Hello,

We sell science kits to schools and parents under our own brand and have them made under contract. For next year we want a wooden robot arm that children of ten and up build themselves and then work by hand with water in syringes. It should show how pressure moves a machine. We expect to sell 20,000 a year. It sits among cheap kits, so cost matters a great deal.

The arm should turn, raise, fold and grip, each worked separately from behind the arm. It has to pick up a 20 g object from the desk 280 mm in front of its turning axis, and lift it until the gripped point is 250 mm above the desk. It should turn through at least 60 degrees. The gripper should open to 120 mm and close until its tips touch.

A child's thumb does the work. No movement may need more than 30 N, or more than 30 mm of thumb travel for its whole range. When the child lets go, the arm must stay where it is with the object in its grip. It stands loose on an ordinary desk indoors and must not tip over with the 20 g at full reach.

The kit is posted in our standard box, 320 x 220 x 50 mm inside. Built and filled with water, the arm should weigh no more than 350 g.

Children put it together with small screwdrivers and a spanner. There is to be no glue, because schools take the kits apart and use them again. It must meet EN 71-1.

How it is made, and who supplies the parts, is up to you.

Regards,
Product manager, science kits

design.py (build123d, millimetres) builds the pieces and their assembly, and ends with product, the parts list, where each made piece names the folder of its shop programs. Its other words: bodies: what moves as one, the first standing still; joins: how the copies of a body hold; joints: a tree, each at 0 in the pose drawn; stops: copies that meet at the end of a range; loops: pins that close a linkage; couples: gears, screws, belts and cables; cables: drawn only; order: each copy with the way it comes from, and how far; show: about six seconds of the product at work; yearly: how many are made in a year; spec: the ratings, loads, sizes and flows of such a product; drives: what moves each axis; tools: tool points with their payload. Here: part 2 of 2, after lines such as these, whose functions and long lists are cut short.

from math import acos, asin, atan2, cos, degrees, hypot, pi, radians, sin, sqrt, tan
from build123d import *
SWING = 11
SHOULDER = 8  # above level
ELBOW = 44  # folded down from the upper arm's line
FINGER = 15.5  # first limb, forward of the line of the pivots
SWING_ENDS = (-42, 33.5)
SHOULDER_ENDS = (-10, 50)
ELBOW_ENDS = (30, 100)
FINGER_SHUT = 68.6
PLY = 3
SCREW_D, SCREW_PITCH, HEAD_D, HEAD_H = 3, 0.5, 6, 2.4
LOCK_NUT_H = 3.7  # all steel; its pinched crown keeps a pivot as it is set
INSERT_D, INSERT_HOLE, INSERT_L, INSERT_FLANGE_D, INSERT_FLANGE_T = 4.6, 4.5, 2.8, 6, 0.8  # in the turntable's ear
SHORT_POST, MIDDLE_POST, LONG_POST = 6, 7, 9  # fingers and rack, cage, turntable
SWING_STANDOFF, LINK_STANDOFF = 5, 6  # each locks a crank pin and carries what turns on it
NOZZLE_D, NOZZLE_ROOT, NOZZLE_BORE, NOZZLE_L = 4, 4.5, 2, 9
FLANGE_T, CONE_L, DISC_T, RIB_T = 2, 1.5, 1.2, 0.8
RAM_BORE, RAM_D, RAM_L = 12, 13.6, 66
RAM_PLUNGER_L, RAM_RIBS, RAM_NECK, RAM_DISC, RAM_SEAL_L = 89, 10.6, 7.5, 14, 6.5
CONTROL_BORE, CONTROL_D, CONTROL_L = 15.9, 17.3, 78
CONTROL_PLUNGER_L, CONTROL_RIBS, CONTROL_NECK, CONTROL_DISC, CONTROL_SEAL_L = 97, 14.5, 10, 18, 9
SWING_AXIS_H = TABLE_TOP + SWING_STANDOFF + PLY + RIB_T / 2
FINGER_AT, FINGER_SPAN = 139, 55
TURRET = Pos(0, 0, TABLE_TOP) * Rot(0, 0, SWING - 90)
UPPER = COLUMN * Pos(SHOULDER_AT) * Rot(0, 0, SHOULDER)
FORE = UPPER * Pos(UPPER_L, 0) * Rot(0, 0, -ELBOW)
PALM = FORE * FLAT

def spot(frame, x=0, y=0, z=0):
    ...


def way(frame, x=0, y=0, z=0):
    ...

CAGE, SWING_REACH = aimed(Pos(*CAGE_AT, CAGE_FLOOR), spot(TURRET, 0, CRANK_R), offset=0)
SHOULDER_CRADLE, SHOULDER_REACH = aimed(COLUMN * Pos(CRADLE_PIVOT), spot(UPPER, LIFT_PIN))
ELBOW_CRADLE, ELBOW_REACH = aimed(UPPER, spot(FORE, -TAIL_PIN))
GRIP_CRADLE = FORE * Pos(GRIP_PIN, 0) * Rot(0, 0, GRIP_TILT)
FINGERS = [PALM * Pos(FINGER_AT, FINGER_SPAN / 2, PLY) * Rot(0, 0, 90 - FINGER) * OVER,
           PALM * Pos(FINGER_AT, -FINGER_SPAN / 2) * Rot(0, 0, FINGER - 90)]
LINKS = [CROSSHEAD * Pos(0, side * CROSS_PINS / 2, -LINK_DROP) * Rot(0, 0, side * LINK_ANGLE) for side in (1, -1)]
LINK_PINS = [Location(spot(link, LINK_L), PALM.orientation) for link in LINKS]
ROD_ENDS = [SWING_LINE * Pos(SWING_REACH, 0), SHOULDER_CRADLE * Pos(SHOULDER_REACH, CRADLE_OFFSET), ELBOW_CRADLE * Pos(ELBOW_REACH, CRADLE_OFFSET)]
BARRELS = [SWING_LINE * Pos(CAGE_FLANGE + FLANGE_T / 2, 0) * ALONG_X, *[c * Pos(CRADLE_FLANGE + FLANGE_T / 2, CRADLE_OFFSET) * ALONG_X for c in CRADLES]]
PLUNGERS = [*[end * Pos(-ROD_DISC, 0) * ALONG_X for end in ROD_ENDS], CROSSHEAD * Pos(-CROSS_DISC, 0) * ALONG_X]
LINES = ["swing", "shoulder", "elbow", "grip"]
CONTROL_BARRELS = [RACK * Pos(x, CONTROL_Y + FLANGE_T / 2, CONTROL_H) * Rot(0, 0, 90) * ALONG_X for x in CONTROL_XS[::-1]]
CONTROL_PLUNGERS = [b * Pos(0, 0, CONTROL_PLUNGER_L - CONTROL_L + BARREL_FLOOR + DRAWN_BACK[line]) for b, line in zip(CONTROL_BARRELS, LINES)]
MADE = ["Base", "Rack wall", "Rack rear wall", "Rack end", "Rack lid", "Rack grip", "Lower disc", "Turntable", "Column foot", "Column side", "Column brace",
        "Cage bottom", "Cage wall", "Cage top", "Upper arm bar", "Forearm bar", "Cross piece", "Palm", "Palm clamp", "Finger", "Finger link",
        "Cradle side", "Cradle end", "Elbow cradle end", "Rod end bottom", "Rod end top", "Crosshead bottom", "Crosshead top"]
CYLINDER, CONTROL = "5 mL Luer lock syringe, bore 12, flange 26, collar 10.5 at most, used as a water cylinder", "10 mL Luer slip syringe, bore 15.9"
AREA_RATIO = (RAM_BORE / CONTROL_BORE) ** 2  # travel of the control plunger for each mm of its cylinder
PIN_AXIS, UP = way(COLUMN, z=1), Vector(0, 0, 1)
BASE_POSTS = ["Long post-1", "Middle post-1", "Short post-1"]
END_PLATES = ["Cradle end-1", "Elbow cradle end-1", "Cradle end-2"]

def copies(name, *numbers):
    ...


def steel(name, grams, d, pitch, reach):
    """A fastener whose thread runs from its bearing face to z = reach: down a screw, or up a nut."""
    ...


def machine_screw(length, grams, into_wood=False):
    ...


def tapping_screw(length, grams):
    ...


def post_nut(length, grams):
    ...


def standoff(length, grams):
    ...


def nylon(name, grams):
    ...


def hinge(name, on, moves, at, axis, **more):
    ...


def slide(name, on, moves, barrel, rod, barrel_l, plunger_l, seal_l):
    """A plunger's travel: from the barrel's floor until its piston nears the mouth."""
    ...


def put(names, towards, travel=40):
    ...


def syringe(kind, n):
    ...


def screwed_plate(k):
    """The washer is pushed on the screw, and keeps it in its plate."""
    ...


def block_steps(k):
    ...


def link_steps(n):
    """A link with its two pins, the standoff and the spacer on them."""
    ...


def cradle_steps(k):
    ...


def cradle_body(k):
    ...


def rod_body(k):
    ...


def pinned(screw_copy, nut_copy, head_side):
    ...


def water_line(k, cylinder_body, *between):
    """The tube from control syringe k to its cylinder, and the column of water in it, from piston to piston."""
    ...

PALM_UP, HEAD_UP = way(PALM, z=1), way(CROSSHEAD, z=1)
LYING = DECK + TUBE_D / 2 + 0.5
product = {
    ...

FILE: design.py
    "pieces": {
        **{name: {"folder": name.lower().replace(" ", "_"), "material": "plywood", "finish": "maple"} for name in MADE},
        "Cylinder barrel": {"bought": CYLINDER, "material": "PP", "finish": "clear", "grams": 2.6},
        "Cylinder plunger": {"bought": CYLINDER, "material": "PP", "finish": "#0b3fb0 plastic", "grams": 1.6},
        "Cylinder piston": {"bought": CYLINDER, "material": "rubber", "finish": "black rubber", "grams": 0.6},
        "Control barrel": {"bought": CONTROL, "material": "PP", "finish": "clear", "grams": 3.6},
        "Control plunger": {"bought": CONTROL, "material": "PP", "finish": "#f2ece2 plastic", "grams": 2.8},
        "Control piston": {"bought": CONTROL, "material": "rubber", "finish": "black rubber", "grams": 1.3},
        "Screw M3x40": machine_screw(40, 2.1),
        "Screw M3x32": machine_screw(32, 1.8),
        "Screw M3x30": machine_screw(30, 1.7),
        "Screw M3x16": machine_screw(16, 1.1),
        "Screw M3x5": machine_screw(5, 0.6),
        "Crosshead pin": machine_screw(14, 1, into_wood=True),
        "Tapping screw": tapping_screw(7, 0.3),
        "Foot screw": tapping_screw(8, 0.3),
        "Cage screw": tapping_screw(25, 0.7),
        "Nut": {"bought": "ISO4032 M3"},
        "Lock nut": steel("DIN 980 all-metal lock nut M3", 0.5, SCREW_D, SCREW_PITCH, LOCK_NUT_H),
        "Insert": steel("flanged knurled press-in nut M3", 0.35, SCREW_D, SCREW_PITCH, INSERT_FLANGE_T + INSERT_L),
        "Long post": post_nut(LONG_POST, 0.55),
        "Middle post": post_nut(MIDDLE_POST, 0.45),
        "Short post": post_nut(SHORT_POST, 0.4),
        "Swing standoff": standoff(SWING_STANDOFF, 0.8),
        "Link standoff": standoff(LINK_STANDOFF, 1),
        "Sleeve": nylon("round spacer M4 x 25, bore 4.3, outside 8", 1),
        "Link spacer": nylon("round spacer M3 x 4, bore 3.2, outside 6", 0.09),
        "Clamp spacer": nylon("round spacer M3 x 5, bore 3.2, outside 6", 0.12),
        "Washer": nylon("retaining washer for a 2.2 screw, 5 x 0.8", 0.02),
        "Cage washer": nylon("flat washer 4.3 x 12 x 1", 0.11),
        "End cap": {"bought": "silicone rubber end cap, bore 6 x 7.5 deep, outside 8", "material": "silicone", "finish": "white rubber", "grams": 0.25},
        "Drag washer": {"bought": "silicone rubber washer 3 x 6 x 1.5, 50 Shore A", "material": "silicone", "finish": "white rubber", "grams": 0.04},
    },
    "bodies": {
        "base": ["Base-1"],
        "turret": ["Turntable-1", "Lower disc-1", "Column foot-1", "Column brace-1", *copies("Column side", 1, 2),
                   *copies("Foot screw", 1, 2, 3, 4), "Screw M3x32-1", "Lock nut-4", "End cap-4", "Insert-1", "Swing standoff-1", "Screw M3x16-4"],
        "upper arm": [*copies("Upper arm bar", 1, 2), *copies("Screw M3x40", 1, 2, 3), *copies("Lock nut", 1, 2, 3), *copies("End cap", 1, 2, 3), "Drag washer-1"],
        "forearm": [*copies("Forearm bar", 1, 2), "Cross piece-1", "Palm-1", "Palm clamp-1", "Clamp spacer-1", "Screw M3x16-1", "Nut-1",
                    *copies("Screw M3x32", 2, 3), *copies("Lock nut", 5, 6), *copies("End cap", 5, 6, 7), *copies("Short post", 2, 3), *copies("Screw M3x5", 3, 4)],
        "swing cage": ["Cage bottom-1", "Cage wall-1", "Cage top-1", *copies("Cage screw", 1, 2), "Cylinder barrel-1"],
        "swing rod": rod_body(0),
        "shoulder cradle": cradle_body(0),
        "shoulder rod": rod_body(1),
        "elbow cradle": cradle_body(1),
        "elbow rod": rod_body(2),
        "grip cradle": cradle_body(2),
        "grip rod": [*rod_body(3), *copies("Crosshead pin", 1, 2), *copies("Link spacer", 1, 2)],
        "right link": ["Finger link-1"],
        "left link": ["Finger link-2"],
        "right finger": ["Finger-1", "Screw M3x16-2", "Link standoff-1", "Nut-2"],
        "left finger": ["Finger-2", "Screw M3x16-3", "Link standoff-2", "Nut-3"],
        **{f"{line} control": [f"Control plunger-{k + 1}", f"Control piston-{k + 1}"] for k, line in enumerate(LINES)},
    },
    "joins": [
        *[[f"Rack end-{n}", other, "press"] for n in (1, 2) for other in ("Base-1", "Rack wall-1", "Rack lid-1")],
        ["Rack rear wall-1", "Base-1", "press"],
        *[["Rack grip-1", other, "press"] for other in ("Base-1", "Rack lid-1")],
        *[[f"End cap-{n}", f"Lock nut-{n}", "press"] for n in range(1, 7)],
        ["End cap-7", "Nut-1", "press"],
        ["Insert-1", "Turntable-1", "press"],
        *[[f"Column side-{n}", other, "press"] for n in (1, 2) for other in ("Lower disc-1", "Turntable-1", "Column foot-1", "Column brace-1")],
        *[[f"Forearm bar-{n}", other, "press"] for n in (1, 2) for other in ("Cross piece-1", "Palm-1")],
        *[[f"Cradle side-{n + 1}", END_PLATES[n // 2], "press"] for n in range(6)],
        *[["Cage wall-1", other, "press"] for other in ("Cage bottom-1", "Cage top-1")],
        *[[name, "Base-1", "press"] for name in BASE_POSTS],
        *[[name, "Palm-1", "press"] for name in copies("Short post", 2, 3)],
    ],
    "joints": [
        hinge("swing", "base", "turret", TURRET.position, UP, range=[a - SWING for a in SWING_ENDS]),
        hinge("shoulder", "turret", "upper arm", UPPER.position, PIN_AXIS, range=[a - SHOULDER for a in SHOULDER_ENDS], holds_by=["Upper arm bar-2", "Column side-2"]),
        hinge("elbow", "upper arm", "forearm", FORE.position, -PIN_AXIS, range=[a - ELBOW for a in ELBOW_ENDS]),
        hinge("grip", "forearm", "right finger", FINGERS[0].position, -PALM_UP, range=[0, FINGER_SHUT - FINGER]),
        hinge("left finger", "forearm", "left finger", FINGERS[1].position, PALM_UP),
        hinge("swing cage", "base", "swing cage", CAGE.position, UP),
        hinge("shoulder cradle", "turret", "shoulder cradle", SHOULDER_CRADLE.position, PIN_AXIS),
        hinge("elbow cradle", "upper arm", "elbow cradle", ELBOW_CRADLE.position, PIN_AXIS),
        hinge("grip cradle", "forearm", "grip cradle", GRIP_CRADLE.position, PIN_AXIS),
        *[slide(f"{line} cylinder", mount, f"{line} rod", barrel, rod, RAM_L, RAM_PLUNGER_L, RAM_SEAL_L)
          for line, mount, barrel, rod in zip(LINES, ["swing cage", "shoulder cradle", "elbow cradle", "grip cradle"], BARRELS, PLUNGERS)],
        hinge("right link", "grip rod", "right link", LINKS[0].position, HEAD_UP),
        hinge("left link", "grip rod", "left link", LINKS[1].position, HEAD_UP),
        *[slide(f"{line} control", "base", f"{line} control", barrel, rod, CONTROL_L, CONTROL_PLUNGER_L, CONTROL_SEAL_L)
          for line, barrel, rod in zip(LINES, CONTROL_BARRELS, CONTROL_PLUNGERS)],
    ],
    "stops": [{"joint": "swing", "at": SWING_ENDS[1] - SWING, "between": ["Cylinder piston-1", "Cylinder barrel-1"]}],
    "loops": [
        {"between": ["swing rod", "turret"], "at": ROD_ENDS[0].position, "axis": UP},
        {"between": ["shoulder rod", "upper arm"], "at": ROD_ENDS[1].position, "axis": PIN_AXIS},
        {"between": ["elbow rod", "forearm"], "at": ROD_ENDS[2].position, "axis": PIN_AXIS},
        # The links also rock up to 4.5 degrees on the crank pins, in holes wide enough for it
        {"between": ["right link", "right finger"], "at": LINK_PINS[0].position, "axis": PALM_UP},
        {"between": ["left link", "left finger"], "at": LINK_PINS[1].position, "axis": PALM_UP},
    ],
    "couples": [{"follows": f"{line} control", "drive": f"{line} cylinder", "ratio": -AREA_RATIO, "cable": True} for line in LINES],
    # 25 N on a control plunger gives 14 N at its cylinder, 30 N gives 17 N; pulling is limited by vacuum to 11 N.
    # The torque follows the lever arm: rated and peak hold at mid-range, before the pistons' friction
    # The shoulder's are less its drag: 16 N on four faces of wood, at a radius of 3.5 and a friction of 0.35, give 0.08 N m.
    # At their weak ends the swing has 0.19 N m, the shoulder 0.21 (0.17 is asked there), the elbow 0.30 and the shut gripper 0.13.
    # Let go at its top with 20 g, the shoulder's 0.17 N m is held by that drag and 0.09 to 0.14 from pistons and guides (4.4 to 6.7 N on 20.6 mm).
    # The elbow asks 0.08 N m, 3 N at its cylinder, and stays by its pistons alone.
    "drives": [
        {"joint": "swing", "by": ["Cylinder barrel-1", "Cylinder plunger-1"], "rated": 0.39, "peak": 0.55, "speed": 45},
        {"joint": "shoulder", "by": ["Cylinder barrel-2", "Cylinder plunger-2"], "rated": 0.46, "peak": 0.57, "speed": 40},
        {"joint": "elbow", "by": ["Cylinder barrel-3", "Cylinder plunger-3"], "rated": 0.4, "peak": 0.44, "speed": 45},
        {"joint": "grip", "by": ["Cylinder barrel-4", "Cylinder plunger-4"], "rated": 0.2, "peak": 0.21, "speed": 50},
    ],
    "tools": [{"on": "Palm-1", "at": spot(PALM, FINGER_AT + 80, 0, PLY / 2), "payload_kg": 0.02}],
    # No electrics: the hand is the supply. Four closed lines of 5 x 3 soft PVC tube, stretched over the nozzles, hold water at 1.5 bar at most:
    # control syringe 1 to the swing cylinder, 2 to the shoulder's, 3 to the elbow's, 4 to the gripper's.
    # The tubes hang free, with no clip; the points between their ends only give their way
    "cables": [
        *water_line(0, "swing cage",
                    ["base", [61, 131, LYING + 2], [0.8, -1, -0.35]],
                    ["base", [86, 111, LYING - 0.5], [1, -0.55, -0.1]],
                    ["base", [114, 102, LYING - 2], [1, 0, 0]],
                    ["base", [136, 124, LYING + 1], [0, 1, 0.2]],
                    ["base", [117, 144, SWING_AXIS_H - 4], [-1, 0.25, 0.2]]),
        *water_line(1, "shoulder cradle",
                    ["base", [19, 118, LYING + 2], [0, -1, -0.2]],
                    ["base", [2, 76, LYING + 8], [-0.5, -1, 0.6]]),
        *water_line(2, "elbow cradle",
                    ["base", [-26, 110, LYING + 1], [-0.5, -1, -0.1]],
                    ["base", [-46, 62, LYING + 12], [-0.1, -1, 0.9]],
                    ["turret", spot(TURRET, -42, -34, 73), way(TURRET, 0.1, 0.4, 1)]),
        *water_line(3, "grip cradle",
                    ["base", [-65, 105, LYING], [-0.2, -1, 0]],
                    ["base", [-69, 36, LYING], [-0.4, -1, 0]],
                    ["base", [-98, -8, LYING + 29], [-0.1, -0.8, 1]],
                    ["upper arm", spot(UPPER, 40, 1, 57), way(UPPER, 0.4, 1, -0.6)],
                    ["forearm", spot(FORE, -28, 13, 1), way(FORE, 1, 0, -0.1)]),
    ],
    # Lock nuts are run up until the play is gone and the joint still turns; the shoulder's until its rubber washer is 1.2 thick.
    # Standoffs are run up until a link has 0.7 of play, and locked by the nuts. The lines are filled, bled and pushed on last.
    "order": [
        {"group": "base", "steps": [{"put": ["Base-1"]}, put(BASE_POSTS, -UP)]},
        {"put": ["@base"]},
        {"group": "rack", "steps": [
            {"put": ["Rack rear wall-1"]}, *[put(syringe("Control", n), [0, 1, 0], 100) for n in (1, 2, 3, 4)],
            put("Rack wall-1", [0, -1, 0], 80), put(copies("Rack end", 1, 2), UP)]},
        put("@rack", UP),
        put("Sleeve-1", UP),
        put("Rack lid-1", UP),
        put("Screw M3x30-1", UP),
        put("Rack grip-1", UP),
        {"group": "turret", "steps": [
            {"put": ["Column foot-1"]}, put(copies("Column side", 1, 2), way(TURRET, -1)), put("Turntable-1", -UP), put("Insert-1", -UP),
            put("Lower disc-1", -UP), put(copies("Foot screw", 1, 2, 3, 4), UP, 15)]},
        put("@turret", UP),
        put("Screw M3x5-1", UP),
        put("Column brace-1", UP, 100),
        put("Cage washer-1", UP),
        put("Cage bottom-1", UP),
        put("Screw M3x5-2", UP),
        *[screwed_plate(k) for k in range(len(LINES))],
        {"group": "swing cylinder", "steps": [
            {"put": syringe("Cylinder", 1)}, put("Cage wall-1", way(CAGE, -1), 80), *block_steps(0), *pinned("Screw M3x16-4", "Swing standoff-1", UP)]},
        put("@swing cylinder", UP),
        put("Cage top-1", UP),
        put(copies("Cage screw", 1, 2), UP),
        {"group": "shoulder cylinder", "steps": [*cradle_steps(0), *block_steps(1)]},
        put("@shoulder cylinder", way(SHOULDER_CRADLE, 1), 60),
        *pinned("Screw M3x32-1", "Lock nut-4", PIN_AXIS),
        {"group": "elbow cylinder", "steps": [*cradle_steps(1), *block_steps(2)]},
        {"group": "far bar", "steps": [{"put": ["Screw M3x40-1"]}, put("Drag washer-1", -PIN_AXIS, 50), put("Upper arm bar-2", -PIN_AXIS, 50)]},
        put("@elbow cylinder", UP),
        put("@far bar", PIN_AXIS, 50),
        put("Upper arm bar-1", -PIN_AXIS),
        put("Lock nut-1", -PIN_AXIS),
        *pinned("Screw M3x40-2", "Lock nut-2", PIN_AXIS),
        *[{"group": f"link {n}", "steps": link_steps(n)} for n in (1, 2)],
        {"group": "grip cylinder", "steps": [*cradle_steps(2), *block_steps(3), put("@link 1", -HEAD_UP), put("@link 2", -HEAD_UP)]},
        {"group": "clamp", "steps": [{"put": ["Screw M3x16-1"]}, put("Palm clamp-1", -PALM_UP), put("Clamp spacer-1", -PALM_UP)]},
        {"group": "forearm", "steps": [
            {"put": ["Cross piece-1"]}, put("Forearm bar-1", -PIN_AXIS), put("Forearm bar-2", PIN_AXIS), put("Palm-1", way(PALM, 1)),
            put("@clamp", PALM_UP), put("Nut-1", -PALM_UP),
            put(copies("Short post", 2, 3), -PALM_UP), put(copies("Finger", 1, 2), PALM_UP), put(copies("Screw M3x5", 3, 4), PALM_UP),
            put("@grip cylinder", PALM_UP), *pinned("Screw M3x32-3", "Lock nut-6", -PIN_AXIS), put(copies("Nut", 2, 3), -PALM_UP)]},
        put("@forearm", way(UPPER, 1), 60),
        *pinned("Screw M3x40-3", "Lock nut-3", -PIN_AXIS),
        *pinned("Screw M3x32-2", "Lock nut-5", PIN_AXIS),
        put(copies("End cap", 1, 2, 4, 5), -PIN_AXIS, 20),
        put(copies("End cap", 3, 6), PIN_AXIS, 20),
        put("End cap-7", -PALM_UP, 20),
    ],
    "show": [
        {"move": {"swing": 12, "elbow": 2}, "seconds": 0.8},
        {"move": {"grip": 50}, "seconds": 0.8},
        {"move": {"shoulder": 40, "elbow": 40}, "seconds": 1.2},
        {"move": {"swing": -42}, "seconds": 1.2},
        {"move": {"shoulder": 2, "elbow": 5}, "seconds": 1.1},
        {"move": {"grip": 0}, "seconds": 0.6},
        {"move": {"swing": 0, "shoulder": 0, "elbow": 0}, "seconds": 1},
    ],
    "spec": {
        "grams": 255,
        "flows": [{"of": "water", "bar": 1.5, "bore": NOZZLE_BORE, "in": spot(barrel, z=-RAM_L - CONE_L - NOZZLE_L + 1), "out": spot(barrel, z=3 - RAM_L)} for barrel in BARRELS],
        "loads": [{"on": f"Control plunger-{k + 1}", "newtons": 30, "way": [0, -1, 0]} for k in range(4)],
    },
}
